We sell to nature reserves, field centres and walking shops, and need a pair of 8 × 30 binoculars that several people can share.
Most subjects are birds and animals, from a feeder close by to the far side of a lake.

1. Eight times magnification and 30 mm clear objectives, the class our dealers order by. A field of at least 120 m at 1,000 m.
2. One control focuses both eyes from 5 m to infinity, and on past it for short-sighted users down to 3.5 dioptres, in at most two turns. A difference between the eyes of up to 3.5 dioptres is set once and stays.
3. At 5 m the user's eyes must turn inward by no more than 7.5 degrees, as in reading at half a metre.
4. Eye spacing adjusts from 56 to 72 mm. The setting holds against 0.5 N m and gives way to the hands below 1.5 N m.
5. Over that adjustment the two pictures may drift apart by at most 15 minutes of arc, as the eye sees them.
6. Set to 70 mm eye spacing and focused far away, it fits the case we already stock, 165 × 150 × 60 mm inside, with the strap left outside. At most 750 g with its strap.
7. A push of 50 N on either eyepiece leaves the focus where it was. Each end of the neck strap holds 100 N.
8. It is used in drizzle and dust, but never under water.
9. We expect 12,000 a year, at a factory cost of 120 euros or less, glass included.
10. The maker is a light-metal instrument works. It grinds no glass, and has only two people trained in optical alignment.

# The design

### What a bird at 5 m fixes

Eyes that may turn in 7.5° behind 8× magnification allow 7.5 / 8 = 0.94° between the lines of sight. At 5 m that puts the objectives at most 82 mm apart, hardly wider than the eyes. This need, the case and the price decide the layout.

### Objectives in line with the eyes

The image must be turned upright. A pair of Porro prisms for this beam moves it sideways by 27.6 mm. The eyepieces are 34.8 mm across, the objective ends 40.5 mm. At 70 mm eye spacing:

| Layout | Result |
|---|---|
| Porro, objectives straight outward | 125 mm apart: eyes turn in 11.5°, and it is 166 mm wide |
| Porro, objectives straight above | 27.6 + 20.3 + 17.4 = 65 mm thick: too thick for the case |
| Porro, slanted to just fit 60 mm | outward, 102 mm apart and 9.4°; inward, 38 mm apart, so the ends collide |
| Roof prisms | in line and slim, but the roof must be true to seconds of arc: too dear for 120 euros |
| **Porro pair and a rhomboid** | 65 mm apart, 6.0°; one more plain prism and a longer path |

The rhomboid wins. It carries the light 25 mm back from the outer lobe of the housing to the eyepiece.

### Folding 156 mm of light into 90

From objective to image the light crosses about 78 mm of air and 122 mm of barium crown. Reduced to air that is 78 + 122 / 1.57 = 156 mm, which becomes the objective's focal length. The eyepiece gets 19.5 mm.

The beam is 30 × (1 − 37 / 156) = 22.9 mm wide where it meets the prism shelf, so the hole there is 23.3 mm and the rear prism 25 mm wide.

The long path costs field. A 17 mm field stop gives 17 / 156, or 109 m at 1,000 m. For 120 m the stop needs 18.7 mm, which leaves 0.3 mm of wall inside its 20 mm thread. Cell, guide and sleeve would all have to grow. They must, and the field lens and the 16 mm wide rhomboid with them, for a stop of 12% of the final focal length; what this adds in mass and price has to be worked out, and the Kellner eyepiece tried for sharpness over 2 × atan(0.12 × 8 / 2) = 51°, about the most its kind gives. The model below still has the small stop and the shaded objectives of need 1, the loose sleeves of need 5 and the slack threads of need 7, and can't be released until all four are put right.

### A hinge that neither wanders nor slips

Tilting one whole telescope moves its picture by seven times the tilt. A plain pin with 0.04 mm play over the 47 mm between knuckles tilts 2.9′ each way: 2 × 2.9 × 7 = 41′ of drift. So a brass axle with a 1:50 taper is lapped into an aluminium tube bonded through the right half's knuckles. With 0.01 mm play over 36.5 mm it tilts 0.94′ each way, 13′ in all.

The eyepieces add to this. As the halves fold, friction in the bridge can drag each sleeve across its 0.08 mm of play on the guide, which moves the picture by 0.08 / 19.5, or 14′. A spring in each sleeve must press it always to the same side of its guide; the model doesn't have it yet.

The left half's knuckles lie outside the right's. A disc spring of about 600 N under a tension screw squeezes them over two brass washers. The fork's stiffness takes a share; I estimate 390 to 530 N at the washers. With friction of 0.10 to 0.15 at 7.2 mm radius on two washers, that is 0.56 to 1.14 N m.

The eyepieces stand 37.7 mm from the hinge. Shoulders on the arms end the swing at 54 mm eye spacing one way and 75 mm the other.

### One wheel, two eyepieces

Focusing at 5 m takes 156² / (5,000 − 156) = 5.0 mm of eyepiece travel. One dioptre is 19.5² / 1,000 = 0.38 mm, so 3.5 dioptres take 1.3 mm. I give 6.4 mm outward and 1.6 mm inward.

A single 1.5 mm thread would need 5.3 turns for these 8 mm. Three starts give a 4.5 mm lead and 1.8 turns. The wheel runs on the axle's flange and drives a keyed shaft. Two bridge arms pivot on that shaft, so they follow the halves as they fold, and slide the eyepieces on guide tubes.

Even without thread friction, 50 N turns the wheel with only 50 × 4.5 / 2π = 36 N mm. A wave spring brakes it with an estimated 75 N mm.

The right eyepiece also turns in its own four-start thread, 1.6 mm each way, braked by an O-ring. The left one is locked.

### Aligning 52 pairs a day

12,000 a year is about 52 a working day, or 18 minutes a pair for two people. Alignment must therefore be done from outside. Each objective sits in two nested eccentrics of 0.25 mm, which shift it up to 0.5 mm any way, or 11′. They are turned from the front, then clamped by a threaded ring through a washer keyed to the barrel, so tightening cannot drag them round.

### Light shells and turned rings

Zinc would cast easily, but the housings' side walls alone hold at least 18 cm³ each. In zinc they would add 2 × 18 × 3.9 = 140 g and break the 750 g limit. Milling housings from solid would break the price, so they are cast in aluminium.

| Pieces | Material and process | What it asks of the shape |
|---|---|---|
| Housings, rear covers with guide tubes, bridge arms | aluminium A380, die cast, machined, painted | drafted cores, 1.8 mm walls, milled seats; one bridge arm serves both sides, turned over |
| Front covers | aluminium 5052 sheet, drawn, pierced, painted | round corners, no screws |
| Barrels, eccentrics, cells, sleeves, rings, caps, wheel | aluminium 6061, turned; mostly anodised black | thread reliefs, spanner slots |
| Axle, focus shaft, tension screw | brass C360, turned; axle nickel plated | room for keyway and notch |
| Clips, washers | spring steel, steel, brass; stamped | flat outlines |
| Eyecups | bakelite, moulded | rounded rims |
| Coverings, strap, prism pads | leather, card for the pads; die cut | flat patterns |

Lenses, prisms, the other screws, dowels, springs, O-rings, rivets and the washer under the focus stop screw are bought.

### Putting it together

1. Press the cover dowels into the housings and glue on the coverings.
2. Seat, square and cement the Porro prisms; add pads and clips.
3. Fit the covers, with the rhomboids cemented in the rear ones, then barrels, eccentrics and objectives.
4. Bond the tube into the right half, add the washers and slide it into the left half's fork.
5. Build wheel and focus shaft on the axle and push it through. Set the friction with the tension screw; fit the hinge cap.
6. Lower the finished eyepieces, with their arms, onto guides and shaft, and hold the arms down with a wave washer and the eye-spacing scale.
7. Align, lock the eccentrics, screw on the trim caps and rivet the strap.

### Check against the brief

| Need | Verdict |
|---|---|
| 1 Power, aperture | power met: 156 / 19.5 = 8.0. Aperture **missed**: the objectives are 30 mm clear, but the front prism reaches to 10 mm from their axis and shades up to 2.8 mm at one edge; the prism shelf also shades about 0.3 mm at one edge of an objective that is shifted the full 0.5 mm. The rear prism must carry the light further sideways than its 19.5 mm, until the front prism clears the whole beam, and the shelf's hole, with the prism seated round it, must widen to pass a shifted one. That lengthens the glass path and makes the housing wider and longer, so both focal lengths, case fit and mass have to be worked out again |
| 1 Field | **missed**: 109 m |
| 2 Focus | met: 4.0 m to 4.2 dioptres past infinity in 1.8 turns. Between the eyes not shown: 4.2 dioptres as drawn, but 1.6 − 1.33 leaves only 0.27 mm for error in the right objective's focal length, under 0.2% of it. That tolerance must be agreed with the glass maker, and the eyepiece's thread lengthened or the objective shimmed to suit. To be tested: that the O-ring keeps this setting |
| 3 Eyes turning in | met: 6.5° at the widest setting |
| 4 Eye spacing | met: 54 to 75 mm |
| 4 Hinge friction | to be tested: 0.56 to 1.14 N m estimated, plus a little from the bridge |
| 5 Drift | **missed**: 13′ from the hinge's fit and up to 14′ from each sleeve's play on its guide, so 27′ with one eyepiece alone, bending not counted. Once springs hold the sleeves to one side, the hinge's 13′ and the bending are still to be tested |
| 6 Case, mass | to be worked out again with the changes for need 1; as drawn 147 × 133 × 51 mm, 640 g calculated |
| 7 Push | **missed**: 0.06 mm of play in the focus thread lets a push shift the focus by a sixth of a dioptre, and the right eyepiece's own thread adds as much. Springs must hold both threads on the flanks that take the push; the model has none. Still to be tested: 36 against 75 N mm at the wheel; 50 × 6 / 2π = 48 N mm in the right eyepiece's own thread, held only by friction there and at the O-ring; at most 115 MPa in the bridge arm for a push on the eyepiece's axis |
| 7 Strap | to be tested: under 50 MPa in the lug; 100 / (5.5 × 1.5) = 12 MPa in the leather at the rivet |
| 8 Drizzle, dust | to be tested: only wax under the covers and grease on the guides |
| 9 Cost | not costed; served by plain prisms, castings and one bridge arm for both sides |
| 10 Two aligners | to be tested: 18 minutes a pair, which must also cover squaring its four Porro prisms unless a jig lets others do that |

Two trade-offs remain. Hinge friction needs a coefficient of at least 0.09, and washers picked to fill the fork within 0.025 mm. The prism seats alone allow 0.2 / 19.5, or 0.6°, of twist, so each prism must be squared by hand before it is cemented. The focus thread keeps about 0.06 mm of lost motion, a sixth of a dioptre; that is no trade-off, and stays open under need 7.

design.py (build123d, millimetres) builds the pieces and their assembly, and ends with product, the parts list, where each made piece names the folder of its shop programs. Its other words: bodies: what moves as one, the first standing still; joins: how the copies of a body hold; joints: a tree, each at 0 in the pose drawn; holds_by: the pair that keeps a setting, or hand, or load; lifted: off the floor for this move; flexible: thin and springy; stops: copies that meet at the end of a range; loops: pins that close a linkage; couples: gears, screws, belts and cables; order: each copy with the way it comes from, and how far; show: about six seconds of the product at work; slings: cloth or cord fast to two bodies; in_place: wound, tied or threaded where it sits; yearly: how many are made in a year; spec: the ratings, loads, sizes and flows of such a product. Part 1 of 2:

FILE: design.py
"""Centre-focus Porro prism binoculars, 8 x 30.

Pieces are drawn as the user holds them: Z runs from the front covers toward the eye, Y is up, X goes from the hinge to the right.
"""
from functools import cache
from math import acos, atan2, cos, degrees, pi, radians, sin, tan

from build123d import *


RIGHT, LEFT = 1, -1


def polar(r, angle):
    return Vector(r, 0).rotate(Axis.Z, angle)


def heading(v):
    return degrees(atan2(v.Y, v.X))


# Light path: objective, rear prism, front prism, rhomboid, eyepiece
OBJECTIVE = Vector(32.5, -14.5)
PRISM_LEG, PRISM_ANGLE = 19.5, 55
TOP_LOBE = OBJECTIVE + polar(PRISM_LEG, PRISM_ANGLE)
OUTER_LOBE = TOP_LOBE + polar(PRISM_LEG, PRISM_ANGLE - 90)
EYEPIECE = Vector(35, -14)
APERTURE, OBJECTIVE_F, EYEPIECE_F = 30, 156, 19.5  # the prisms fold the path, so the image falls at the field stop

# Housings and covers
LOBES = [(OBJECTIVE, 19), (Vector(56, -32.5), -10), (OUTER_LOBE, 13), (TOP_LOBE, 12.5)]  # one section all along
LENGTH, SHEET, RIM, RIM_PLAY, PLATE_T = 67, 0.8, 4, 0.25, 2.5
FRONT, REAR = SHEET, LENGTH - PLATE_T
WALL, END_CHAMFER, CORE_DRAFT, SKIN = 1.8, 0.5, 1.5, 0.5
FRONT_ROOM_R, FRONT_ROOM = 16.3, [(OUTER_LOBE, 9.6), (TOP_LOBE, 10.5)]
SHELF_FRONT, SHELF_REAR, SEAT_DEPTH, SEAT_PLAY = 23, 27, 1, 0.1  # the prisms are squared in this play, then elastic cement fills it
FRONT_SEAT, REAR_SEAT = SHELF_FRONT + SEAT_DEPTH, SHELF_REAR - SEAT_DEPTH
FRONT_PRISM, FRONT_PRISM_H = [(TOP_LOBE, 9.5), (OUTER_LOBE, 8.5)], 18.5
REAR_PRISM, REAR_PRISM_H = [(OBJECTIVE, 12.5), (TOP_LOBE, 9.5)], 20.5
RIDGE_CUT, WINDOW_LEDGE = 0.75, 0.75
FRONT_RIDGE, REAR_RIDGE = FRONT_SEAT - FRONT_PRISM_H, REAR_SEAT + REAR_PRISM_H
# The eyepieces stand almost in line with the objectives, so a rhomboid brings the light back from the outer lobe
RHOMBOID_T, RHOMBOID_SHIFT, RHOMBOID_ANGLE = 16, (EYEPIECE - OUTER_LOBE).length, heading(EYEPIECE - OUTER_LOBE)
RHOMBOID_SEAT, CHANNEL, CHANNEL_R, CHEEKS, CHEEK_T, CHEEK_H = REAR + SEAT_DEPTH, (-4, 37.5), 6.5, (3, 30.5), 1.3, 6  # from the outer lobe on
# A clip is hooked in a slot, lies over the prism's ridge and is screwed to a post; it is bent CLIP_FREE further than it sits and presses with 28 N
CLIP_L, CLIP_KNEE, CLIP_W, CLIP_T, CLIP_BEND, CLIP_FREE, CLIP_R, PAD_D, PAD_T = 26, 16, 4, 0.5, 2.5, 7, 4, 5, 0.5
CLIP_TIP = CLIP_T + (CLIP_L + CLIP_W / 2 - CLIP_KNEE) * tan(radians(CLIP_BEND))
FRONT_CLIP, REAR_CLIP, FRONT_CLIP_ANGLE, REAR_CLIP_ANGLE = FRONT_RIDGE - PAD_T, REAR_RIDGE + PAD_T, 92, PRISM_ANGLE + 90
POST_D, POST_DRAFT, POST_R, POCKET_L, POCKET_W, HOOK_D, HOOK_W = 4.6, 1, 15.7, 9, 5, 9.5, 2
FRONT_POST, REAR_POST, HOOK_POST = Vector(52.9, -19.1), *[(OBJECTIVE + TOP_LOBE) / 2 + polar(r, REAR_CLIP_ANGLE) for r in (-14.3, 14.3)]
COVER_POSTS = [Vector(57, 3.4), HOOK_POST, OBJECTIVE + polar(POST_R, 265)]
COVER_DOWELS, COVER_DOWEL_IN = [OBJECTIVE + polar(POST_R, angle) for angle in (180, 305)], 4
SCREW, SCREW_L, SCREW_CLEAR, SCREW_CORE, TAP_DEPTH, DRILL_DEPTH = 2, 6, 2.2, 1.6, 6.5, 7.5  # M2 x 6
SCREW_HOLES = [Pos(FRONT_POST) * Pos(Z=FRONT_CLIP), *[Pos(p) * Pos(Z=z) * Rot(X=180) for p, z in [(REAR_POST, REAR_CLIP), *[(p, REAR) for p in COVER_POSTS]]]]
LUG, LUG_W, LUG_T, SLOT_Y, SLOT_L, SLOT_W = Vector(56, -34.75, 59), 8, 4, -28.3, 9.5, 2.5

# Hinge
KNUCKLE_D, KNUCKLE_T, KNUCKLE_GAP, WASHER_D, WASHER_T = 21, 2.5, 0.2, 16, 0.6
ARM_T = 2 * KNUCKLE_T + WASHER_T
FRONT_ARM, REAR_ARM = 8.5, 62  # outer faces
ARMS = [(FRONT_ARM, FRONT_ARM + ARM_T), (REAR_ARM - ARM_T, REAR_ARM)]
KNUCKLES = {LEFT: [(ARMS[0][0], ARMS[0][0] + KNUCKLE_T), (ARMS[1][1] - KNUCKLE_T, ARMS[1][1])],
            RIGHT: [(ARMS[0][1] - KNUCKLE_T, ARMS[0][1]), (ARMS[1][0], ARMS[1][0] + KNUCKLE_T)]}
# The arms thicken from this X toward the body, so the spot faces run out at the tip and let the washers in
ARM_DRAFT, ARM_DATUM, SPOT_D, SEAT_D = 1, -7, 16.2, 20.4
SHOULDER_R, OPEN, FOLD = 12, 60, 44
ARM_TOP, ARM_BOTTOM = [(22, 4.6), (34, 7.5)], [(9, -10.7), (14.2, -17)]
AXLE_D, AXLE_REAR_D, AXLE_FRONT, RUN_PLAY = 10, 11, FRONT_ARM + 0.1, 0.04
TAPER, TAPER_L, LAP_PLAY = 1 / 50, 37.5, 0.01  # the axle is lapped into the spacer tube until only a film of grease is left
TUBE_D, COLLAR_D, COLLAR_T = 12.5, 19, 7
TUBE_PILOT, TUBE_PLAY = 0.3, 0.03
PIN_D, PIN_L, PIN_SEAT, PIN_SLIP, DOWEL_L, DOWEL_R, DOWEL_IN = 2.5, 6, 2.48, 2.52, 5, 8, 2.4
TENSION_THREAD, TENSION_L, TENSION_HEAD, TENSION_HEAD_T, TENSION_BORE, TENSION_TAP = (8, 0.75), 10.5, 16, 1.4, 4, 5.5
DISC_D, DISC_BORE, DISC_T, DISC_FREE, DISC_FITTED = 16, 8.2, 0.9, 1.25, 1.1  # disc spring DIN 2093 A 16, about 600 N as fitted, which closes the fork and presses the washers
TENSION_Z = FRONT_ARM - DISC_FITTED
HINGE_CAP_D, HINGE_CAP_FLAT, HINGE_CAP_T, HINGE_CAP_CONE = 20, 13.6, 4.3, 2.3
HINGE_CAP_Z = FRONT_ARM - KNUCKLE_GAP - HINGE_CAP_T
CAP_SCREW, CAP_SCREW_HEAD, CAP_SCREW_L = (2.5, 0.45), 4.7, 8

# Focus, drawn set to infinity
WHEEL_D, WHEEL_T, FLUTE_MODULE, FLUTE_FLANK = 32, 9, 0.4, 25
WHEEL_Z = REAR_ARM + COLLAR_T
WHEEL_THREAD, WHEEL_RING_L, FLANGE_T = (25, 0.5), 2.5, 1.3
WAVE_D, WAVE_BORE, WAVE_T, WAVE_FREE, WAVE_FITTED = 24, 19.5, 0.3, 1.3, 0.7  # 30 N as fitted, which gives the wheel 75 N mm of drag
WHEEL_RECESS = WHEEL_RING_L + WAVE_FITTED + FLANGE_T
HELIX_PITCH, HELIX_FLANK, HELIX_PLAY, HELIX_GAP = 1.5, 15, 0.03, 0.2  # trapezoidal
FOCUS_HELIX, FOCUS_IN, FOCUS_OUT = (14, 12.5, 3), 1.6, 6.4  # crest, root and starts; travel to 4.2 dioptres past infinity, and to 4 m
FOCUS_LEAD = HELIX_PITCH * FOCUS_HELIX[2]
SHAFT_D, SHAFT_Z, SHAFT_THREAD_L, SHAFT_RELIEF, SHAFT_COLLAR, SHAFT_COLLAR_T, PIVOT_D = 6, 35, 9, 2, 17.5, 1.5, 8
SHAFT_COLLAR_Z = WHEEL_Z + WHEEL_T + FOCUS_IN
BRIDGE_Z, BRIDGE_T, BRIDGE_W, BRIDGE_EYE, BRIDGE_RING, BRIDGE_DRAFT = SHAFT_COLLAR_Z + SHAFT_COLLAR_T, 5, 12, 20, 30.5, 2  # outline
BRIDGE_SPRING, BRIDGE_SPRING_GAP = (16, 8.4, 0.5), 0.7  # a wave washer DIN 137 for M8, 1.6 high when free, presses both arms on the shaft's collar
KEY_SCREW, KEY_SCREW_L, KEY_CORE, DOG_D, DOG_L, KEY_Z, KEY_DEPTH, TIP_GAP = 3, 6, 2.5, 2, 1.5, 64.35, 1.6, 0.2  # ISO 4028 M3 x 6
END_SCREW, END_SCREW_L, END_TAP, END_CORE, END_DRILL, STOP_WASHER_T = 3, 6, 6.5, 2.5, 7.5, 0.5  # M3 x 6
SCALE_D, SCALE_T, TICK_DEPTH, EYE_SPACINGS = 22, 2, 0.15, (56, 60, 64, 68, 72)
RING_SCREWS, RING_SCREW_L = (30, 150, 270), 6

# Objectives
BARREL_THREAD, BARREL_SPIGOT, BARREL_BORE = (34, 0.75), 5, 31
BARREL_D, BARREL_L, BARREL_FOOT, BAND_L, NOSE_D, NOSE_L, ECCENTRIC_SEAT = 38, 23, 1, 11, 38.2, 6, 7
TRIM_THREAD, TRIM_D, TRIM_L, TRIM_LIP, TRIM_MOUTH = (39, 0.5), 40.5, 14, 2, 34.5
LOCK_THREAD, LOCK_BORE, LOCK_L, LOCK_Z = (36.5, 0.5), 32, 2, 0.2 - BARREL_L
TAB_D, TAB_T, TAB_W, TAB_SLOT, TAB_SLOT_L = 35.8, 0.5, 1.4, 1.5, 3.2
ECCENTRICITY, ECCENTRIC_LIP, CELL_D, CELL_PROUD = 0.25, 1.2, 34, 0.1
CELL_Z = LOCK_Z + LOCK_L + TAB_T
CELL_L = -CELL_Z - ECCENTRIC_SEAT - ECCENTRIC_LIP
RETAINER_THREAD, RETAINER_L, LENS_D, LENS_T, LENS_Z = (32, 0.5), 2.5, 31.3, 6, -17.5
NOTCH_W, NOTCH_DEPTH, RELIEF = 1, 0.6, 1.3  # spanner slots; thread reliefs

# Eyepieces
GUIDE_D, GUIDE_BORE, GUIDE_PLAY, GUIDE_FOOT, GUIDE_Z, GUIDE_END, CAST_R = 24, 22, 0.08, 25.4, LENGTH + 0.6, 83, 0.5
SLEEVE_Z, SLEEVE_D, SLEEVE_COLLAR, BOND_PLAY = GUIDE_Z + FOCUS_IN + 0.3, 26, 27.5, 0.1
DRAG_BORE, DRAG_CORD, DRAG_GROOVE, DRAG_GROOVE_W, DRAG_Z, RING_BORE = 26, 1, 26.1, 1.3, 92, 27.8  # O-ring 26 x 1, squeezed 15%
DIOPTRE_HELIX, DIOPTRE_TRAVEL, DIOPTRE_L, DIOPTRE_RELIEF = (22, 21, 4), 1.6, 5, 2  # 4.2 dioptres each way
DIOPTRE_LEAD = HELIX_PITCH * DIOPTRE_HELIX[2]
DIOPTRE_TURN = 360 * DIOPTRE_TRAVEL / DIOPTRE_LEAD
OCULAR_Z, OCULAR_L, OCULAR_NOSE, OCULAR_NOSE_L, OCULAR_FLANGE, OCULAR_FLANGE_T = 79.5, 24.5, 21.6, 7, GUIDE_D - GUIDE_PLAY, 1.5
OCULAR_STEP = OCULAR_NOSE_L + OCULAR_FLANGE_T
SLEEVE_STEP = OCULAR_Z + OCULAR_STEP + DIOPTRE_TRAVEL
RING_SEAT = SLEEVE_STEP + DIOPTRE_L + DIOPTRE_TRAVEL
RING_Z, RING_D, RING_L, RING_CONE_D, RING_CONE_L = 88, 34.8, 12, 30.5, 4
CUP_THREAD, CUP_D, CUP_END_D, CUP_L, CUP_DISH = (20, 0.75), 31, 28.5, 8, 25
STOP_THREAD, STOP_D, STOP_L, STOP_Z, STOP_EDGE = (20, 0.5), 17, 8, 75, 0.8
FIELD_LENS_D, FIELD_LENS_T, FIELD_CLEAR, SPACER_L, EYE_LENS_D, EYE_LENS_T, EYE_CLEAR = 19.3, 2, 18.2, 13, 15, 5, 13.5
FIELD_LENS_Z = STOP_Z + STOP_L
EYE_LENS_Z = FIELD_LENS_Z + FIELD_LENS_T + SPACER_L

STRAP_W, STRAP_T, LOOP_R, RIVET_D, RIVET_HEAD, RIVET_HEAD_T = 8, 1.5, 3.5, 2.5, 4.4, 1.5
TAIL_X, LOOP_X = LUG.X + STRAP_T + 0.1, LUG.X + LOOP_R
STRAP_BENDS = [(Vector(x, y), r) for x, y, r in [
    (-TAIL_X, 88, 0), (-TAIL_X - 10, 76, -10), (-LOOP_X, LUG.Z - 1.5, LOOP_R), (35 - LUG.X, 94, -35), (4, 70, -10), (2, 40, 16), (6, 5, -5), (28, -9, 21),
    (75, 0, 60), (139, -40, 38), (139, -3, 38), (61, -9.5, -18), (58, -20.5, -7), (LUG.X - 30, 25, 30), (LOOP_X, LUG.Z + 1.5, -LOOP_R), (TAIL_X + 10, 42, 10), (TAIL_X, 30, 0)]]
RIVETS = [Vector(-LUG.X, 83, STRAP_W / 2), Vector(LUG.X, 35, STRAP_W / 2)]

HINGE_HEIGHT = TRIM_D / 2 - OBJECTIVE.Y
BOTTOM, TOP = (Align.CENTER, Align.CENTER, Align.MIN), (Align.CENTER, Align.CENTER, Align.MAX)


def core(thread):
    """The bore that an inside thread is cut in."""
    return round(thread[0] - 1.08 * thread[1], 2)


def root(thread):
    """The relief behind an outside thread."""
    return round(thread[0] - 1.4 * thread[1], 1)


def handed(part, side):
    return part if side == RIGHT else part.mirror(Plane.YZ)


def laid(circles, grow=0):
    """The runs and arcs of a line laid round (centre, radius) circles, turning left on positive ones and right on negative ones."""
    circles, runs = [(c, r + grow) for c, r in circles], []
    for (a, r), (b, s) in zip(circles, circles[1:]):
        normal = heading(b - a) - degrees(acos((r - s) / (b - a).length))
        runs.append(Edge.make_line(a + polar(r, normal), b + polar(s, normal)))
    return [e for run, after in zip(runs, runs[1:]) for e in (run, Edge.make_tangent_arc(run @ 1, run % 1, after @ 0))] + runs[-1:]


def belt(circles, grow=0):
    """The face inside a belt laid anticlockwise round the circles."""
    return Face(Wire(laid(circles + circles[:2], grow)[:-1]))


def level(face, z):
    return face.moved(Pos(Z=z))


def spun(*outline):
    """A round body from the (diameter, z) corners of its section."""
    with BuildPart() as body:
        with BuildSketch(Plane.XZ):
            Polygon(*[(d / 2, z) for d, z in outline], align=None)
        revolve(axis=Axis.Z)
    return body.part


def tube(outside, bore, length):
    return spun((bore, 0), (outside, 0), (outside, length), (bore, length))


def rims(part, d, z=None):
    return [e for e in part.edges().filter_by(GeomType.CIRCLE) if abs(2 * e.radius - d) < 0.01 and (z is None or abs(e.arc_center.Z - z) < 0.01)]


def notches(z, across):
    """Spanner slots across a front face."""
    return Box(across + 2, NOTCH_W, NOTCH_DEPTH, align=BOTTOM, mode=Mode.PRIVATE).moved(Pos(Z=z))


def radial(angle, r, z):
    """A place whose Z points outward at that angle."""
    return Rot(Z=angle) * Pos(r, 0, z) * Rot(Y=90)


def flute_count(d):
    return round(d / FLUTE_MODULE) - 2


def flutes(d, length):
    """The grooves of a straight cut knurl."""
    depth = 2.25 * FLUTE_MODULE
    mouth, floor = (FLUTE_MODULE * (pi / 4 + height * tan(radians(FLUTE_FLANK))) for height in (1, -1.25))
    with BuildPart() as cuts:
        with BuildSketch():
            with PolarLocations(d / 2, flute_count(d)):
                Polygon((-depth, floor), (-depth, -floor), (0, -mouth), (0, mouth), align=None)
        extrude(amount=length)
    return cuts.part


def helix_groove(helix, inside):
    """Diameters at the bottom and the mouth of a helix's groove, and the width of its bottom."""
    crest, bottom = (helix[1] + HELIX_GAP, helix[0] + HELIX_GAP) if inside else helix[:2]
    return bottom, crest, HELIX_PITCH / 2 + HELIX_PLAY - (abs(crest - bottom) + HELIX_GAP) / 2 * tan(radians(HELIX_FLANK))


def helix_phase(z, inside):
    """Where a groove crosses the X axis of a piece whose origin is fitted at z, so that screw and nut mesh."""
    return (HELIX_PITCH / 2 * inside - z) % HELIX_PITCH


def helical(blank, helix, z, inside=False):
    """The blank with a right-hand helix of several starts cut along it."""
    (bottom, mouth, tip), lead, box = helix_groove(helix, inside), HELIX_PITCH * helix[2], blank.bounding_box()
    mouth += -0.2 if inside else 0.2
    wide = tip + abs(mouth - bottom) * tan(radians(HELIX_FLANK))
    with BuildPart() as turn:
        with BuildSketch(Plane.XZ):
            Polygon((bottom / 2, -tip / 2), (mouth / 2, -wide / 2), (mouth / 2, wide / 2), (bottom / 2, tip / 2), align=None)
        sweep(path=Edge.make_helix(lead, lead, bottom / 2), is_frenet=True)
    heights = [helix_phase(z, inside) + n * HELIX_PITCH for n in range(-6, 60)]
    return blank - [turn.part.moved(Pos(Z=h)) for h in heights if box.min.Z - lead - wide / 2 < h < box.max.Z + wide / 2]


def tick(start, end):
    """An engraved vee between two points of a face that looks along Z."""
    with BuildPart() as vee:
        with BuildSketch(Plane(start, x_dir=(end - start).cross(Vector(0, 0, 1)), z_dir=end - start)):
            Rectangle(TICK_DEPTH * 2 ** 0.5, TICK_DEPTH * 2 ** 0.5, rotation=45)
        extrude(amount=(end - start).length)
    return vee.part


# ---- Body

def wedge(z0, z1):
    """The room between the two drafted faces of a hinge arm."""
    rise = [(x, (x - ARM_DATUM) * tan(radians(ARM_DRAFT))) for x in (-40, 50)]
    with BuildPart() as slab:
        with BuildSketch(Plane.XZ):
            Polygon(*[(x, z0 - h) for x, h in rise], *[(x, z1 + h) for x, h in rise[::-1]], align=None)
        extrude(amount=50, both=True)
    return slab.part


def hinge_arm(span, knuckle):
    """A flat arm whose knuckle has half its thickness; its shoulders end the swing."""
    with BuildSketch() as web:
        with BuildLine():
            top = ThreePointArc(polar(SHOULDER_R, 90 - OPEN / 2), *ARM_TOP)
            bottom = ThreePointArc(polar(SHOULDER_R, FOLD / 2 - 90), *ARM_BOTTOM)
            Polyline(top @ 0, (0, 0), bottom @ 0)
            Polyline(top @ 1, OBJECTIVE, bottom @ 1)
        make_face()
        Circle(KNUCKLE_D / 2)
    with BuildPart() as arm:
        extrude(web.sketch, LENGTH, dir=(0, 0, 1))
        add(wedge(*span), mode=Mode.INTERSECT)
        add(Cylinder(KNUCKLE_D / 2 + KNUCKLE_GAP, LENGTH, align=BOTTOM, mode=Mode.PRIVATE) - wedge(*knuckle), mode=Mode.SUBTRACT)
    return arm.part


def post(at, top, draft=POST_DRAFT):
    with BuildPart() as boss:
        with BuildSketch(Plane.XY.offset(top)):
            with Locations(at):
                Circle(POST_D / 2)
        extrude(amount=SHELF_REAR - top, taper=-draft)
        extrude(belt(LOBES, -1), LENGTH, mode=Mode.INTERSECT)
    return boss.part


@cache
def housing_casting(side, stock=0):
    """A prism housing as it leaves the die, drawn as a right one."""
    with BuildPart() as body:
        extrude(level(belt(LOBES), FRONT - stock), REAR - FRONT + 2 * stock)
        chamfer(body.edges().filter_by(Plane.XY), END_CHAMFER + stock)
        for span, knuckle in zip(ARMS, KNUCKLES[side]):
            add(hinge_arm(span, knuckle))
        with BuildSketch(Plane(LUG, x_dir=(1, 0, 0), z_dir=(0, 1, 0))):  # strap lug
            RectangleRounded(LUG_W, LUG_T, 1.5)
        extrude(amount=13, taper=-2)
        with BuildSketch(Plane.XY.offset(FRONT - 1)) as room:  # front prism room, open toward the barrel
            with Locations(OBJECTIVE):
                Circle(FRONT_ROOM_R)
            add(belt(FRONT_ROOM))
            fillet(room.vertices().filter_by(lambda v: abs((Vector(v) - OBJECTIVE).length - FRONT_ROOM_R) < 0.01 and v.X > OBJECTIVE.X - 5), 1)
        extrude(amount=SHELF_FRONT - FRONT + 1, taper=CORE_DRAFT, mode=Mode.SUBTRACT)
        extrude(level(belt(LOBES, -WALL), REAR + 1), SHELF_REAR - REAR - 1, taper=CORE_DRAFT, mode=Mode.SUBTRACT)
        fillet([e for z in (SHELF_FRONT, SHELF_REAR) for e in body.edges().filter_by(Plane.XY).filter_by_position(Axis.Z, z - 0.1, z + 0.1)], 0.8)
        add([post(REAR_POST, REAR_CLIP + stock, CORE_DRAFT), *[post(at, REAR + stock) for at in COVER_POSTS + COVER_DOWELS]])
        with BuildSketch(Plane.XY.offset(SHELF_REAR)):  # light holes
            add(belt(REAR_PRISM, -WINDOW_LEDGE))
            with Locations(OUTER_LOBE):
                Circle(FRONT_PRISM[1][1] - WINDOW_LEDGE)
        extrude(amount=SHELF_FRONT - SHELF_REAR, taper=CORE_DRAFT, mode=Mode.SUBTRACT)
    return body.part


def hook(post, angle, wall, z):
    """The middle of the round slot that takes a clip's tip; wall is the way that it is cut."""
    return post + polar(CLIP_L, angle) - polar((HOOK_D - CLIP_W) / 2 - 0.2, wall) + Vector(0, 0, z)

FRONT_HOOK = hook(FRONT_POST, FRONT_CLIP_ANGLE, PRISM_ANGLE, FRONT_CLIP - CLIP_TIP + HOOK_W / 2)
REAR_HOOK = hook(REAR_POST, REAR_CLIP_ANGLE, REAR_CLIP_ANGLE, REAR_CLIP + CLIP_TIP - HOOK_W / 2)
CLIP_POCKET = [(FRONT_POST, POCKET_W / 2), (FRONT_POST + polar(POCKET_L, FRONT_CLIP_ANGLE), POCKET_W / 2)]
HINGE_BORES = {LEFT: (AXLE_D, AXLE_REAR_D), RIGHT: (TUBE_D, TUBE_D)}

def make_housing(side):
    with BuildPart() as body:
        add(housing_casting(side))
        extrude(level(belt(FRONT_PRISM, SEAT_PLAY), FRONT_SEAT), -2 * SEAT_DEPTH, mode=Mode.SUBTRACT)
        extrude(level(belt(REAR_PRISM, SEAT_PLAY), REAR_SEAT), 2 * SEAT_DEPTH, mode=Mode.SUBTRACT)
        extrude(level(belt(CLIP_POCKET), FRONT_CLIP), -FRONT_CLIP, mode=Mode.SUBTRACT)
        with Locations(FRONT_HOOK, REAR_HOOK):
            Cylinder(HOOK_D / 2, HOOK_W, mode=Mode.SUBTRACT)
        with Locations(*[Pos(p) * Pos(Z=REAR) for p in COVER_DOWELS]):
            Cylinder(PIN_SEAT / 2, PIN_L, align=TOP, mode=Mode.SUBTRACT)
        with Locations(OBJECTIVE):  # barrel thread
            Cylinder(BARREL_THREAD[0] / 2, BARREL_SPIGOT + 1, align=BOTTOM, mode=Mode.SUBTRACT)
            Cylinder(core(BARREL_THREAD) / 2, BARREL_SPIGOT + 3, align=BOTTOM, mode=Mode.SUBTRACT)
        with Locations(*SCREW_HOLES):
            Cylinder(SCREW / 2, TAP_DEPTH, align=BOTTOM, mode=Mode.SUBTRACT)
            Cylinder(SCREW_CORE / 2, DRILL_DEPTH, align=BOTTOM, mode=Mode.SUBTRACT)
        with BuildSketch(Plane.XY.offset(LUG.Z)):
            with Locations((LUG.X, SLOT_Y)):
                SlotOverall(SLOT_L, SLOT_W, rotation=90)
        extrude(amount=LUG_T, both=True, mode=Mode.SUBTRACT)
        (z0, z1), (z2, z3) = KNUCKLES[side]
        outer = SEAT_D if side == LEFT else SPOT_D
        for d, z, align in ((outer, z0, TOP), (SPOT_D, z1, BOTTOM), (SPOT_D, z2, TOP), (outer, z3, BOTTOM)):  # spot faces
            with Locations((0, 0, z)):
                Cylinder(d / 2, 1, align=align, mode=Mode.SUBTRACT)
        for d, z in zip(HINGE_BORES[side], (z0, z2)):
            with Locations((0, 0, z)):
                Cylinder(d / 2, 2 * ARM_T, mode=Mode.SUBTRACT)
        if side == LEFT:  # for the dowel that locks the axle
            with Locations((0, -DOWEL_R, REAR_ARM)):
                Cylinder(PIN_SEAT / 2, 2 * KNUCKLE_T + 1, mode=Mode.SUBTRACT)
    return handed(body.part, side)


SEAM = OBJECTIVE + polar(LOBES[0][1], 184)
NOTCHES = [(Vector(28.5, 6), SEAM, 0, ARMS[0][1] + 1), (Vector(28.5, 6), SEAM, ARMS[1][0] - 1, LENGTH),  # for the arms
           (Vector(50.5, -24), Vector(61.5, -22.5), LUG.Z - LUG_T, LENGTH)]  # for the lug
COVERING_Z, COVERING_W, SEAM_GAP = RIM + 0.1, REAR - RIM - 0.2, 0.2


def make_covering(side):
    """Leather, glued round the housing between the covers' rims; its grain is left off"""
    skin = belt(LOBES).outer_wire()

    def across(point, reach):
        on = skin.distance_to_with_closest_points(point)[1]
        return on + skin.tangent_at(on).cross(Vector(0, 0, reach))

    with BuildPart() as wrap:
        with BuildSketch(Plane.XY.offset(COVERING_Z)):
            add(belt(LOBES, SKIN))
            add(belt(LOBES), mode=Mode.SUBTRACT)
            with Locations(Pos(SEAM) * Rot(Z=heading(SEAM - OBJECTIVE))):
                Rectangle(2, SEAM_GAP, mode=Mode.SUBTRACT)
        extrude(amount=COVERING_W)
        for start, end, z0, z1 in NOTCHES:
            with BuildSketch(Plane.XY.offset(z0)):
                Polygon(across(start, -5), across(start, 8), across(end, 8), across(end, -5), align=None)
            extrude(amount=z1 - z0, dir=(0, 0, 1), mode=Mode.SUBTRACT)
    return handed(wrap.part, side)


FRONT_HOLE = BARREL_THREAD[0] + 0.2


def make_front_cover(side):
    with BuildPart() as pan:
        extrude(belt(LOBES, RIM_PLAY + SHEET), RIM)
        fillet(pan.edges().group_by(Axis.Z)[0], 2 * SHEET)
        with BuildPart(mode=Mode.SUBTRACT) as room:
            extrude(level(belt(LOBES, RIM_PLAY), SHEET), RIM)
            fillet(room.edges().group_by(Axis.Z)[0], SHEET)
        with Locations(OBJECTIVE):
            Cylinder(FRONT_HOLE / 2, SHEET, align=BOTTOM, mode=Mode.SUBTRACT)
    return handed(pan.part, side)


def rear_plate(stock=0):
    with BuildPart() as plate:
        extrude(level(belt(LOBES, RIM_PLAY + SHEET), REAR - stock), PLATE_T + stock, taper=CORE_DRAFT)
        fillet(plate.edges().group_by(Axis.Z)[-1], 1.5 * SHEET)
    return plate.part


def along_rhomboid(ends, width, r, z):
    """A rounded rectangle on the rhomboid's middle line."""
    with BuildSketch(Plane.XY.offset(z)) as plan:
        with Locations(OUTER_LOBE + polar(sum(ends) / 2, RHOMBOID_ANGLE)):
            RectangleRounded(ends[1] - ends[0], width, r, rotation=RHOMBOID_ANGLE)
    return plan.sketch.face()


CHANNEL_W = RHOMBOID_T + 2 * SEAT_PLAY
CRADLE_PLAN, CHANNEL_PLAN = (CHEEKS, CHANNEL_W + 2 * CHEEK_T, 0.5, REAR), (CHANNEL, CHANNEL_W, CHANNEL_R, RHOMBOID_SEAT)


def make_rear_cover(side):
    """Cast in one with the eyepiece's guide tube, and dowelled to the housing.

    Inside, the rhomboid lies on a milled seat between two cheeks, which set its direction and to which its flanks are cemented
    """
    with BuildPart() as cover:
        add(rear_plate())
        extrude(along_rhomboid(*CRADLE_PLAN), -CHEEK_H)
        extrude(along_rhomboid(*CHANNEL_PLAN), -CHEEK_H - SEAT_DEPTH, mode=Mode.SUBTRACT)
        d = GUIDE_D - GUIDE_PLAY
        with Locations(EYEPIECE):
            add(spun((0, LENGTH), (GUIDE_FOOT, LENGTH), (GUIDE_FOOT, GUIDE_Z), (d, GUIDE_Z), (d, GUIDE_END), (GUIDE_BORE, GUIDE_END), (GUIDE_BORE, GUIDE_Z), (0, GUIDE_Z)))
        fillet(rims(cover, GUIDE_FOOT, LENGTH), CAST_R)
        for d, points in ((STOP_D, [EYEPIECE]), (SCREW_CLEAR, COVER_POSTS), (PIN_SLIP, COVER_DOWELS)):
            with Locations(*[Pos(p) * Pos(Z=REAR) for p in points]):
                Cylinder(d / 2, GUIDE_Z - REAR, align=BOTTOM, mode=Mode.SUBTRACT)
    return handed(cover.part, side)


def make_porro(ends, height):
    """Bought: a right-angle prism with rounded ends, its long face on Z = 0 and its ridge along Y."""
    half = height + RIDGE_CUT
    with BuildPart() as prism:
        extrude(belt([(Vector(-PRISM_LEG / 2, 0), ends[0][1]), (Vector(PRISM_LEG / 2, 0), ends[1][1])]), height)
        with BuildSketch(Plane.XZ):
            Polygon((-half - 1, -1), (half + 1, -1), (0, half), align=None)
        extrude(amount=half, both=True, mode=Mode.INTERSECT)
    return prism.part


def make_rhomboid():
    """Bought: light enters at the origin and leaves above the far end."""
    shift, h = RHOMBOID_SHIFT, RHOMBOID_T / 2
    with BuildPart() as prism:
        with BuildSketch():
            with Locations((shift / 2, 0)):
                RectangleRounded(shift + RHOMBOID_T, RHOMBOID_T, h / 2)
        extrude(amount=RHOMBOID_T)
        with BuildSketch(Plane.XZ):
            Polygon((-h, 0), (shift - h, 0), (shift + h, RHOMBOID_T), (h, RHOMBOID_T), align=None)
        extrude(amount=RHOMBOID_T, both=True, mode=Mode.INTERSECT)
    return prism.part


CLIP_OUTLINE = [(Vector(), POCKET_W / 2 - 0.1), (Vector(CLIP_L, 0), CLIP_W / 2)]


def make_clip():
    """A leaf spring as it sits: the slot holds its tip down, so its knee presses the pad on the prism's ridge."""
    with BuildPart() as clip:
        with BuildSketch(Plane.XZ) as edge:
            knee, leg = Vector(CLIP_KNEE, 0), polar(CLIP_L, CLIP_BEND)
            under = [Vector(-CLIP_W, 0), knee, knee + leg]
            Polygon(*under, *[p + Vector(0, CLIP_T) for p in under[::-1]], align=None)
            for r, corner in zip((CLIP_R + CLIP_T, CLIP_R), edge.vertices().filter_by(lambda v: abs(v.X - CLIP_KNEE) < 0.01).sort_by(Axis.Y)):
                fillet(edge.vertices().sort_by_distance(corner)[0], r)
        extrude(amount=POCKET_W, both=True)
        extrude(belt(CLIP_OUTLINE), 2 * CLIP_TIP, mode=Mode.INTERSECT)
        Cylinder(SCREW_CLEAR / 2, CLIP_T, align=BOTTOM, mode=Mode.SUBTRACT)
    return clip.part


def make_pad():
    with BuildPart() as pad:
        Cylinder(PAD_D / 2, PAD_T, align=BOTTOM)
    return pad.part


# ---- Objectives

ECCENTRIC_D = core(LOCK_THREAD)


def make_barrel():
    """Its foot, on Z = 0, clamps the front cover; its nose takes the lock ring, and has a slot for the washer's tab."""
    d, relief, trim, nose, mouth = BARREL_THREAD[0], root(BARREL_THREAD), TRIM_THREAD[0], NOSE_L - BARREL_L, TAB_SLOT_L - BARREL_L
    with BuildPart() as barrel:
        add(spun((LOCK_THREAD[0], -BARREL_L), (NOSE_D, -BARREL_L), (NOSE_D, nose), (trim, nose + 0.4), (trim, -BAND_L), (BARREL_D, -BAND_L),
                 (BARREL_D, -BARREL_FOOT), (trim, -BARREL_FOOT), (trim, 0), (relief, 0), (relief, RELIEF), (d, RELIEF), (d, BARREL_SPIGOT),
                 (BARREL_BORE, BARREL_SPIGOT), (BARREL_BORE, -ECCENTRIC_SEAT), (ECCENTRIC_D, -ECCENTRIC_SEAT), (ECCENTRIC_D, mouth), (LOCK_THREAD[0], mouth)))
        chamfer(rims(barrel, d, BARREL_SPIGOT), 0.5)
        with Locations((NOSE_D / 2, 0, -BARREL_L)):
            Box(NOSE_L, TAB_SLOT, TAB_SLOT_L, align=BOTTOM, mode=Mode.SUBTRACT)
    return barrel.part


BAND_W = BAND_L - BARREL_FOOT - 0.2


def make_band():
    with BuildPart() as band:
        add(tube(BARREL_D + 2 * SKIN, BARREL_D, BAND_W))
        with Locations((0, -BARREL_D / 2)):
            Box(SEAM_GAP, 2, BAND_W, align=BOTTOM, mode=Mode.SUBTRACT)
    return band.part


ECCENTRIC_L = CELL_L - CELL_PROUD + ECCENTRIC_LIP


def make_eccentric():
    """Turned against the cell, it moves the objective sideways to collimate it. The cell presses its lip on the barrel's seat."""
    lip = ECCENTRIC_L - ECCENTRIC_LIP
    with BuildPart() as ring:
        Cylinder((ECCENTRIC_D - RUN_PLAY) / 2, ECCENTRIC_L, align=BOTTOM)
        chamfer(rims(ring, ECCENTRIC_D - RUN_PLAY, ECCENTRIC_L), 0.3)
        with Locations((0, ECCENTRICITY)):
            add(spun((0, 0), (CELL_D, 0), (CELL_D, lip), (BARREL_BORE, lip), (BARREL_BORE, ECCENTRIC_L), (0, ECCENTRIC_L)), mode=Mode.SUBTRACT)
        add(notches(0, ECCENTRIC_D), mode=Mode.SUBTRACT)
    return ring.part


CELL_SEAT, CELL_THREAD_L = LENS_Z + LENS_T - CELL_Z, LENS_Z - CELL_Z + 0.5


def make_cell():
    d, bore, thread = CELL_D - RUN_PLAY, core(RETAINER_THREAD), CELL_THREAD_L
    with BuildPart() as cell:
        with Locations((0, ECCENTRICITY)):
            Cylinder(d / 2, CELL_L, align=BOTTOM)
        chamfer(rims(cell, d, CELL_L), 0.3)
        add(spun((0, 0), (RETAINER_THREAD[0], 0), (RETAINER_THREAD[0], thread), (bore, thread), (bore, CELL_SEAT), (APERTURE, CELL_SEAT),
                 (APERTURE, CELL_L), (0, CELL_L)), mode=Mode.SUBTRACT)
        add(notches(0, CELL_D), mode=Mode.SUBTRACT)
    return cell.part


def threaded_ring(thread, bore, length):
    with BuildPart() as ring:
        add(tube(thread[0], bore, length))
        chamfer(rims(ring, thread[0], length), 0.3)
        add(notches(0, thread[0]), mode=Mode.SUBTRACT)
    return ring.part


def make_retainer():
    return threaded_ring(RETAINER_THREAD, APERTURE, RETAINER_L)


def make_lock_ring():
    """Clamps cell and eccentric ring in the barrel once they are set."""
    return threaded_ring(LOCK_THREAD, LOCK_BORE, LOCK_L)


def make_tab_washer():
    """Keyed to the barrel, so that the lock ring can't drag the cell round."""
    with BuildPart() as washer:
        with BuildSketch():
            Circle(TAB_D / 2)
            Rectangle(BARREL_D / 2, TAB_W, align=(Align.MIN, Align.CENTER))
            Circle(LOCK_BORE / 2, mode=Mode.SUBTRACT)
        extrude(amount=TAB_T)
    return washer.part


TRIM_THREAD_L = BARREL_L - NOSE_L - BAND_L + 0.8


def make_trim_cap():
    """Its lip seats on the barrel's nose, clear of the lock ring."""
    d, bore, end = TRIM_THREAD[0], core(TRIM_THREAD), TRIM_L - TRIM_THREAD_L
    with BuildPart() as cap:
        add(spun((TRIM_MOUTH, 0), (TRIM_D, 0), (TRIM_D, TRIM_L), (d, TRIM_L), (d, end), (bore, end), (bore, TRIM_LIP), (TRIM_MOUTH, TRIM_LIP)))
        fillet(rims(cap, TRIM_D, 0), 1.5)
        fillet(rims(cap, TRIM_MOUTH, 0), 0.8)
    return cap.part


def make_lens(d, clear, edge, front, rear):
    """Bought: a lens with a flat seat round each face and a crown of the given height; doublets are one solid and the curves nominal"""
    with BuildPart() as lens:
        with BuildSketch(Plane.XZ):
            with BuildLine():
                Polyline((clear / 2, 0), (d / 2, 0), (d / 2, edge), (clear / 2, edge))
                TangentArc((0, -front), (clear / 2, 0), tangent=(1, 0))
                TangentArc((0, edge + rear), (clear / 2, edge), tangent=(1, 0))
                Line((0, -front), (0, edge + rear))
            make_face()
        revolve(axis=Axis.Z)
    return lens.part


# ---- Hinge and focus

AXLE_END, FLANGE_D = WHEEL_Z + WHEEL_RECESS, core(WHEEL_THREAD)
TUBE_Z, TUBE_END = KNUCKLES[RIGHT][0][0] - TUBE_PILOT, KNUCKLES[RIGHT][1][1] + TUBE_PILOT
TAPER_Z, TAPER_D = TUBE_END - TAPER_L, AXLE_REAR_D - TAPER * TAPER_L
STOP_FLOOR, STOP_BORE = SHAFT_Z + FOCUS_OUT, 7.25
AXLE_THREAD_END = AXLE_FRONT + TENSION_L + 0.5
HELIX_Z = SHAFT_COLLAR_Z - SHAFT_RELIEF - SHAFT_THREAD_L
AXLE_RECESS, AXLE_RECESS_D = HELIX_Z - FOCUS_IN - 0.3, FOCUS_HELIX[0] + 0.5


def dowel_notch():
    """The floor of the notch in the collar's rim, open toward the knuckle."""
    with BuildSketch(Plane.XZ.offset(DOWEL_R - PIN_D / 2 - TIP_GAP)) as floor:
        SlotCenterPoint((0, REAR_ARM), (0, REAR_ARM + DOWEL_L - DOWEL_IN), PIN_D + RUN_PLAY)
    return floor.sketch.face()


def make_axle():
    """Hollow, and tapered where the right half turns on it. A dowel in the left housing keys its collar, and the wheel runs on its flange."""
    front, small, rear = (d - LAP_PLAY for d in (AXLE_D, TAPER_D, AXLE_REAR_D))
    flange, collar, thread = FLANGE_D - RUN_PLAY, AXLE_END - FLANGE_T, AXLE_THREAD_END
    with BuildPart() as axle:
        add(spun((TENSION_THREAD[0], AXLE_FRONT), (front, AXLE_FRONT), (front, TAPER_Z + 0.5), (small + TAPER, TAPER_Z + 1), (rear, TUBE_END), (rear, REAR_ARM),
                 (COLLAR_D, REAR_ARM), (COLLAR_D, collar), (flange, collar), (flange, AXLE_END), (AXLE_RECESS_D, AXLE_END), (AXLE_RECESS_D, AXLE_RECESS),
                 (SHAFT_D, AXLE_RECESS), (SHAFT_D, STOP_FLOOR), (STOP_BORE, STOP_FLOOR), (STOP_BORE, thread), (TENSION_THREAD[0], thread)))
        chamfer(rims(axle, front, AXLE_FRONT) + rims(axle, flange, AXLE_END), 0.3)
        extrude(dowel_notch(), COLLAR_D, dir=(0, -1, 0), mode=Mode.SUBTRACT)
        with Locations(radial(0, 0, KEY_Z)):
            Cylinder(KEY_SCREW / 2, COLLAR_D, align=BOTTOM, mode=Mode.SUBTRACT)
    return axle.part


def make_spacer_tube():
    """Bonded through both knuckles of the right housing; its bore is the taper's seat, and its ends carry the washers."""
    d = TUBE_D - TUBE_PLAY
    with BuildPart() as seat:
        add(spun((TAPER_D, TUBE_Z), (d, TUBE_Z), (d, TUBE_END), (AXLE_REAR_D, TUBE_END), (TAPER_D, TAPER_Z)))
        chamfer(rims(seat, d, TUBE_Z), 0.15)
    return seat.part


def make_washer():
    """A maker picks them from several gauges to fill the fork, and a thinner rear one draws a worn taper up; one gauge here"""
    return tube(WASHER_D, TUBE_D + 0.1, WASHER_T)


def make_tension_screw():
    """Through the disc spring it squeezes knuckles, washers and spacer tube against the axle's collar; its head bears on Z = 0."""
    d, relief = TENSION_THREAD[0], root(TENSION_THREAD)
    with BuildPart() as screw:
        add(spun((CAP_SCREW[0], -TENSION_HEAD_T), (TENSION_HEAD, -TENSION_HEAD_T), (TENSION_HEAD, 0), (d, 0), (d, DISC_T), (relief, DISC_T),
                 (relief, DISC_T + RELIEF), (d, DISC_T + RELIEF), (d, TENSION_L), (TENSION_BORE, TENSION_L), (TENSION_BORE, TENSION_TAP), (CAP_SCREW[0], TENSION_TAP)))
        chamfer(rims(screw, d, TENSION_L), 0.5)
        add(notches(-TENSION_HEAD_T, TENSION_HEAD), mode=Mode.SUBTRACT)
    return screw.part


CAP_FLOOR, CAP_RECESS, CAP_HOLE, CAP_SINK = TENSION_Z - TENSION_HEAD_T - HINGE_CAP_Z, TENSION_HEAD + 0.5, CAP_SCREW[0] + 0.2, CAP_SCREW_HEAD + 0.4


def make_hinge_cap():
    return spun((CAP_SINK, 0), (HINGE_CAP_FLAT, 0), (HINGE_CAP_D, HINGE_CAP_CONE), (HINGE_CAP_D, HINGE_CAP_T), (CAP_RECESS, HINGE_CAP_T),
                (CAP_RECESS, CAP_FLOOR), (CAP_HOLE, CAP_FLOOR), (CAP_HOLE, (CAP_SINK - CAP_HOLE) / 2))


WHEEL_THREAD_L = WHEEL_RING_L + 0.5

def make_wheel(threaded=True):
    """The floor of its recess runs on the axle's flange, and takes the push on the eyepieces."""
    d, bore = WHEEL_THREAD[0], FOCUS_HELIX[0] + 2
    hub = tube(bore + 1, FOCUS_HELIX[1] + HELIX_GAP, WHEEL_T - WHEEL_RECESS).moved(Pos(Z=WHEEL_RECESS))
    with BuildPart() as wheel:
        add(spun((d, 0), (WHEEL_D, 0), (WHEEL_D, WHEEL_T), (bore, WHEEL_T), (bore, WHEEL_RECESS), (FLANGE_D, WHEEL_RECESS), (FLANGE_D, WHEEL_THREAD_L), (d, WHEEL_THREAD_L)))
        chamfer(rims(wheel, WHEEL_D), 0.5)
        add(flutes(WHEEL_D, WHEEL_T), mode=Mode.SUBTRACT)
        add(helical(hub, FOCUS_HELIX, WHEEL_Z, inside=True) if threaded else hub)
    return wheel.part


def make_wheel_ring():
    """Screwed into the wheel ahead of the flange; through the wave spring it takes out the end play and sets the drag."""
    return threaded_ring(WHEEL_THREAD, COLLAR_D + 0.2, WHEEL_RING_L)


SHAFT_END, SHAFT_NECK = BRIDGE_Z + BRIDGE_T + BRIDGE_SPRING_GAP, FOCUS_HELIX[1] - 0.2
KEYWAY_W, KEYWAY = DOG_D + RUN_PLAY, (KEY_Z - FOCUS_OUT - 0.5, KEY_Z + FOCUS_IN + 0.5)


def make_shaft(threaded=True):
    """The key screw's dog runs in its keyway; its collar carries the bridge arms, and ends the inward travel on the wheel."""
    d, pivot = SHAFT_D - RUN_PLAY, PIVOT_D - RUN_PLAY
    screw = tube(FOCUS_HELIX[0], SHAFT_NECK - 2, SHAFT_THREAD_L).moved(Pos(Z=HELIX_Z))
    screw = screw.chamfer(HELIX_PITCH / 2 + 0.1, None, rims(screw, FOCUS_HELIX[0], HELIX_Z))
    with BuildPart() as shaft:
        add(spun((0, SHAFT_Z), (d, SHAFT_Z), (d, HELIX_Z), (SHAFT_NECK - 1, HELIX_Z), (SHAFT_NECK - 1, HELIX_Z + SHAFT_THREAD_L), (SHAFT_NECK, HELIX_Z + SHAFT_THREAD_L),
                 (SHAFT_NECK, SHAFT_COLLAR_Z), (SHAFT_COLLAR, SHAFT_COLLAR_Z), (SHAFT_COLLAR, BRIDGE_Z), (pivot, BRIDGE_Z), (pivot, SHAFT_END), (0, SHAFT_END)))
        chamfer(rims(shaft, d, SHAFT_Z) + rims(shaft, pivot, SHAFT_END), 0.3)
        add(helical(screw, FOCUS_HELIX, 0) if threaded else screw)
        with Locations(Pos(Z=SHAFT_Z), Pos(Z=SHAFT_END) * Rot(X=180)):
            Cylinder(END_SCREW / 2, END_TAP, align=BOTTOM, mode=Mode.SUBTRACT)
            Cylinder(END_CORE / 2, END_DRILL, align=BOTTOM, mode=Mode.SUBTRACT)
        with BuildSketch(Plane.YZ.offset(SHAFT_D / 2 - KEY_DEPTH)):
            SlotCenterPoint((0, sum(KEYWAY) / 2), (0, KEYWAY[1]), KEYWAY_W)
        extrude(amount=KEY_DEPTH, mode=Mode.SUBTRACT)
    return shaft.part


BRIDGE_L, BRIDGE_LAP, LAP_D, LAP_STOCK = EYEPIECE.length, BRIDGE_T / 2, BRIDGE_EYE + 2, 0.3
BRIDGE_TICKS = [[Vector(SCALE_D / 2 + r, 0, BRIDGE_T) for r in (0, 3)],  # index marks for eye spacing and dioptres
                [Vector(BRIDGE_L, 0, BRIDGE_T) + polar(d / 2, -90 - heading(EYEPIECE)) for d in (SLEEVE_COLLAR, BRIDGE_RING)]]


@cache
def bridge_casting(stock=0):
    with BuildPart() as arm:
        with BuildSketch(Plane.XY.offset(-stock)) as plan:
            Circle(BRIDGE_EYE / 2)
            Rectangle(BRIDGE_L, BRIDGE_W, align=(Align.MIN, Align.CENTER))
            with Locations((BRIDGE_L, 0)):
                Circle(BRIDGE_RING / 2)
            fillet(plan.vertices().filter_by(lambda v: abs(v.Y) > 1), 4)
        extrude(amount=BRIDGE_T + stock, taper=BRIDGE_DRAFT)
        with Locations((0, 0, BRIDGE_LAP + LAP_STOCK)):
            Cone(LAP_D / 2 - 2 * LAP_STOCK, LAP_D / 2 - LAP_STOCK, BRIDGE_T, align=BOTTOM, mode=Mode.SUBTRACT)
    return arm.part


def make_bridge():
    """One casting serves both sides: the left one is turned over, and the two eyes lap. Both faces of an eye are milled."""
    with BuildPart() as arm:
        add(bridge_casting())
        with Locations((0, 0, BRIDGE_LAP)):  # room for the other arm's eye
            Cylinder(LAP_D / 2, BRIDGE_T, align=BOTTOM, mode=Mode.SUBTRACT)
        Cylinder(PIVOT_D / 2, BRIDGE_T, align=BOTTOM, mode=Mode.SUBTRACT)
        with Locations((BRIDGE_L, 0)):
            Cylinder(SLEEVE_D / 2, BRIDGE_T, align=BOTTOM, mode=Mode.SUBTRACT)
        add([tick(*line) for line in BRIDGE_TICKS], mode=Mode.SUBTRACT)
    return arm.part


# The index on the right arm meets a tick at each eye spacing
SCALE_TICKS = [tuple(polar(r, -2 * degrees(acos(s / 2 / BRIDGE_L)) - heading(EYEPIECE)) + Vector(0, 0, SCALE_T) for r in (SCALE_D / 2 - 2.5, SCALE_D / 2))
               for s in EYE_SPACINGS]


def make_scale():
    with BuildPart() as disc:
        add(tube(SCALE_D, END_SCREW + 0.2, SCALE_T))
        chamfer(rims(disc, SCALE_D, SCALE_T), 0.3)
        add([tick(*line) for line in SCALE_TICKS], mode=Mode.SUBTRACT)
    return disc.part


# ---- Eyepieces

def make_sleeve(threaded=True):
    """Bonded into the bridge arm up to its collar; it slides on the guide and carries the dioptre helix and the O-ring that brakes it."""
    collar, step = BRIDGE_Z + BRIDGE_T - SLEEVE_Z, SLEEVE_STEP - SLEEVE_Z
    d, end = SLEEVE_D - BOND_PLAY, step + DIOPTRE_L
    nut = tube(GUIDE_D + 1, DIOPTRE_HELIX[1] + HELIX_GAP, DIOPTRE_L).moved(Pos(Z=step))
    with BuildPart() as sleeve:
        add(spun((GUIDE_D, 0), (d, 0), (d, collar), (SLEEVE_COLLAR, collar), (SLEEVE_COLLAR, end), (GUIDE_D, end)))
        chamfer(rims(sleeve, GUIDE_D, 0) + rims(sleeve, SLEEVE_COLLAR, end), 0.3)
        with Locations((0, 0, DRAG_Z - DRAG_GROOVE_W / 2 - SLEEVE_Z)):
            add(tube(SLEEVE_COLLAR + 1, DRAG_GROOVE, DRAG_GROOVE_W), mode=Mode.SUBTRACT)
        add(helical(nut, DIOPTRE_HELIX, SLEEVE_Z, inside=True) if threaded else nut)
    return sleeve.part


OCULAR_NECK, STOP_THREAD_L = DIOPTRE_HELIX[1] - 0.2, FIELD_LENS_Z - OCULAR_Z + 0.5


def make_ocular(threaded=True):
    """The eyepiece's lens cell; its flange keeps it captive in the sleeve. The left one is set to zero on its helix, then locked."""
    d, start, seat, bore = CUP_THREAD[0], OCULAR_STEP + DIOPTRE_RELIEF, RING_SEAT - OCULAR_Z, core(STOP_THREAD)
    step, lip = EYE_LENS_Z - OCULAR_Z - 2, EYE_LENS_Z + EYE_LENS_T - OCULAR_Z
    screw = tube(DIOPTRE_HELIX[0], d, seat - start).moved(Pos(Z=start))
    with BuildPart() as cell:
        add(spun((STOP_THREAD[0], 0), (OCULAR_NOSE, 0), (OCULAR_NOSE, OCULAR_NOSE_L), (OCULAR_FLANGE, OCULAR_NOSE_L), (OCULAR_FLANGE, OCULAR_STEP),
                 (OCULAR_NECK, OCULAR_STEP), (OCULAR_NECK, seat), (d, seat), (d, OCULAR_L), (EYE_CLEAR, OCULAR_L), (EYE_CLEAR, lip), (EYE_LENS_D + 0.1, lip),
                 (EYE_LENS_D + 0.1, step), (bore, OCULAR_NOSE_L + 0.7), (bore, STOP_THREAD_L), (STOP_THREAD[0], STOP_THREAD_L)))
        chamfer(rims(cell, d, OCULAR_L), 0.5)
        add(helical(screw, DIOPTRE_HELIX, OCULAR_Z) if threaded else screw)
    return cell.part


def make_field_stop():
    """Holds the lenses in the cell; the image falls at its narrow edge."""
    with BuildPart() as ring:
        add(threaded_ring(STOP_THREAD, STOP_D, STOP_L))
        add(spun((0, 0), (FIELD_CLEAR, 0), (FIELD_CLEAR, STOP_EDGE), (STOP_D, STOP_EDGE), (STOP_D, STOP_EDGE + 0.3), (FIELD_CLEAR, STOP_L - 2),
                 (FIELD_CLEAR, STOP_L), (0, STOP_L)), mode=Mode.SUBTRACT)
    return ring.part


def make_lens_spacer():
    return spun((FIELD_CLEAR, 0), (FIELD_LENS_D, 0), (FIELD_LENS_D, 2), (EYE_LENS_D, SPACER_L - 2.5), (EYE_LENS_D, SPACER_L), (EYE_CLEAR, SPACER_L),
                (EYE_CLEAR, SPACER_L - 3))


RING_SCREW_Z = (RING_SEAT - RING_Z + RING_L) / 2
DIOPTRE_STEP = EYEPIECE_F ** 2 / 1000 / DIOPTRE_LEAD * 360
RING_TICKS = [(polar(RING_CONE_D / 2 + NOTCH_W / 2 - TICK_DEPTH, a), (polar((RING_D - RING_CONE_D) / 2, a) + Vector(0, 0, RING_CONE_L)) * 0.7)
              for a in (-90 + n * DIOPTRE_STEP for n in range(-4, 5))]  # start and run of a tick for each dioptre, underneath


def make_ring():
    skirt, seat = RING_BORE, RING_SEAT - RING_Z
    with BuildPart() as ring:
        add(spun((skirt, 0), (RING_CONE_D, 0), (RING_D, RING_CONE_L), (RING_D, RING_L), (CUP_THREAD[0] + 0.1, RING_L), (CUP_THREAD[0] + 0.1, seat), (skirt, seat)))
        chamfer(rims(ring, RING_D, RING_L) + rims(ring, skirt, 0), 0.5)
        add(flutes(RING_D, RING_L), mode=Mode.SUBTRACT)
        for start, run in RING_TICKS:
            with BuildSketch():
                with Locations(start):
                    Circle(NOTCH_W / 2)
            extrude(amount=run.length, dir=run.normalized(), mode=Mode.SUBTRACT)
        with Locations(*[radial(a, 0, RING_SCREW_Z) for a in RING_SCREWS]):
            Cylinder(SCREW / 2, RING_D, align=BOTTOM, mode=Mode.SUBTRACT)
    return ring.part


CUP_THREAD_L = 4.5


def make_eyecup():
    with BuildPart() as cup:
        add(spun((CUP_THREAD[0], 0), (CUP_D, 0), (CUP_END_D, CUP_L), (CUP_DISH, CUP_L), (CUP_THREAD[0], CUP_THREAD_L)))
        fillet(rims(cup, CUP_END_D) + rims(cup, CUP_DISH), 0.8)
    return cup.part


# ---- Strap

def make_strap():
    left, right = laid(STRAP_BENDS, -STRAP_T / 2), laid(STRAP_BENDS, STRAP_T / 2)
    with BuildPart() as strap:
        with BuildSketch():
            with BuildLine():
                add(left + right)
                Line(left[0] @ 0, right[0] @ 0)
                Line(left[-1] @ 1, right[-1] @ 1)
            make_face()
        extrude(amount=STRAP_W, dir=(0, 0, 1))
        with Locations(*[Pos(point) * Rot(Y=90) for point in RIVETS]):
            Cylinder(RIVET_D / 2, 4 * STRAP_T, mode=Mode.SUBTRACT)
    return strap.part


# ---- Standard parts

RIVET_GRIP = round(TAIL_X - LUG.X + STRAP_T, 1)


def make_rivet():
    with BuildPart() as rivet:
        Cylinder(RIVET_D / 2, RIVET_GRIP, align=TOP)
        with Locations(Pos(), Pos(Z=-RIVET_GRIP) * Rot(X=180)):
            Cylinder(RIVET_HEAD / 2, RIVET_HEAD_T, align=BOTTOM)
        fillet(rims(rivet, RIVET_HEAD, RIVET_HEAD_T) + rims(rivet, RIVET_HEAD, -RIVET_GRIP - RIVET_HEAD_T), RIVET_HEAD_T - 0.1)
    return rivet.part
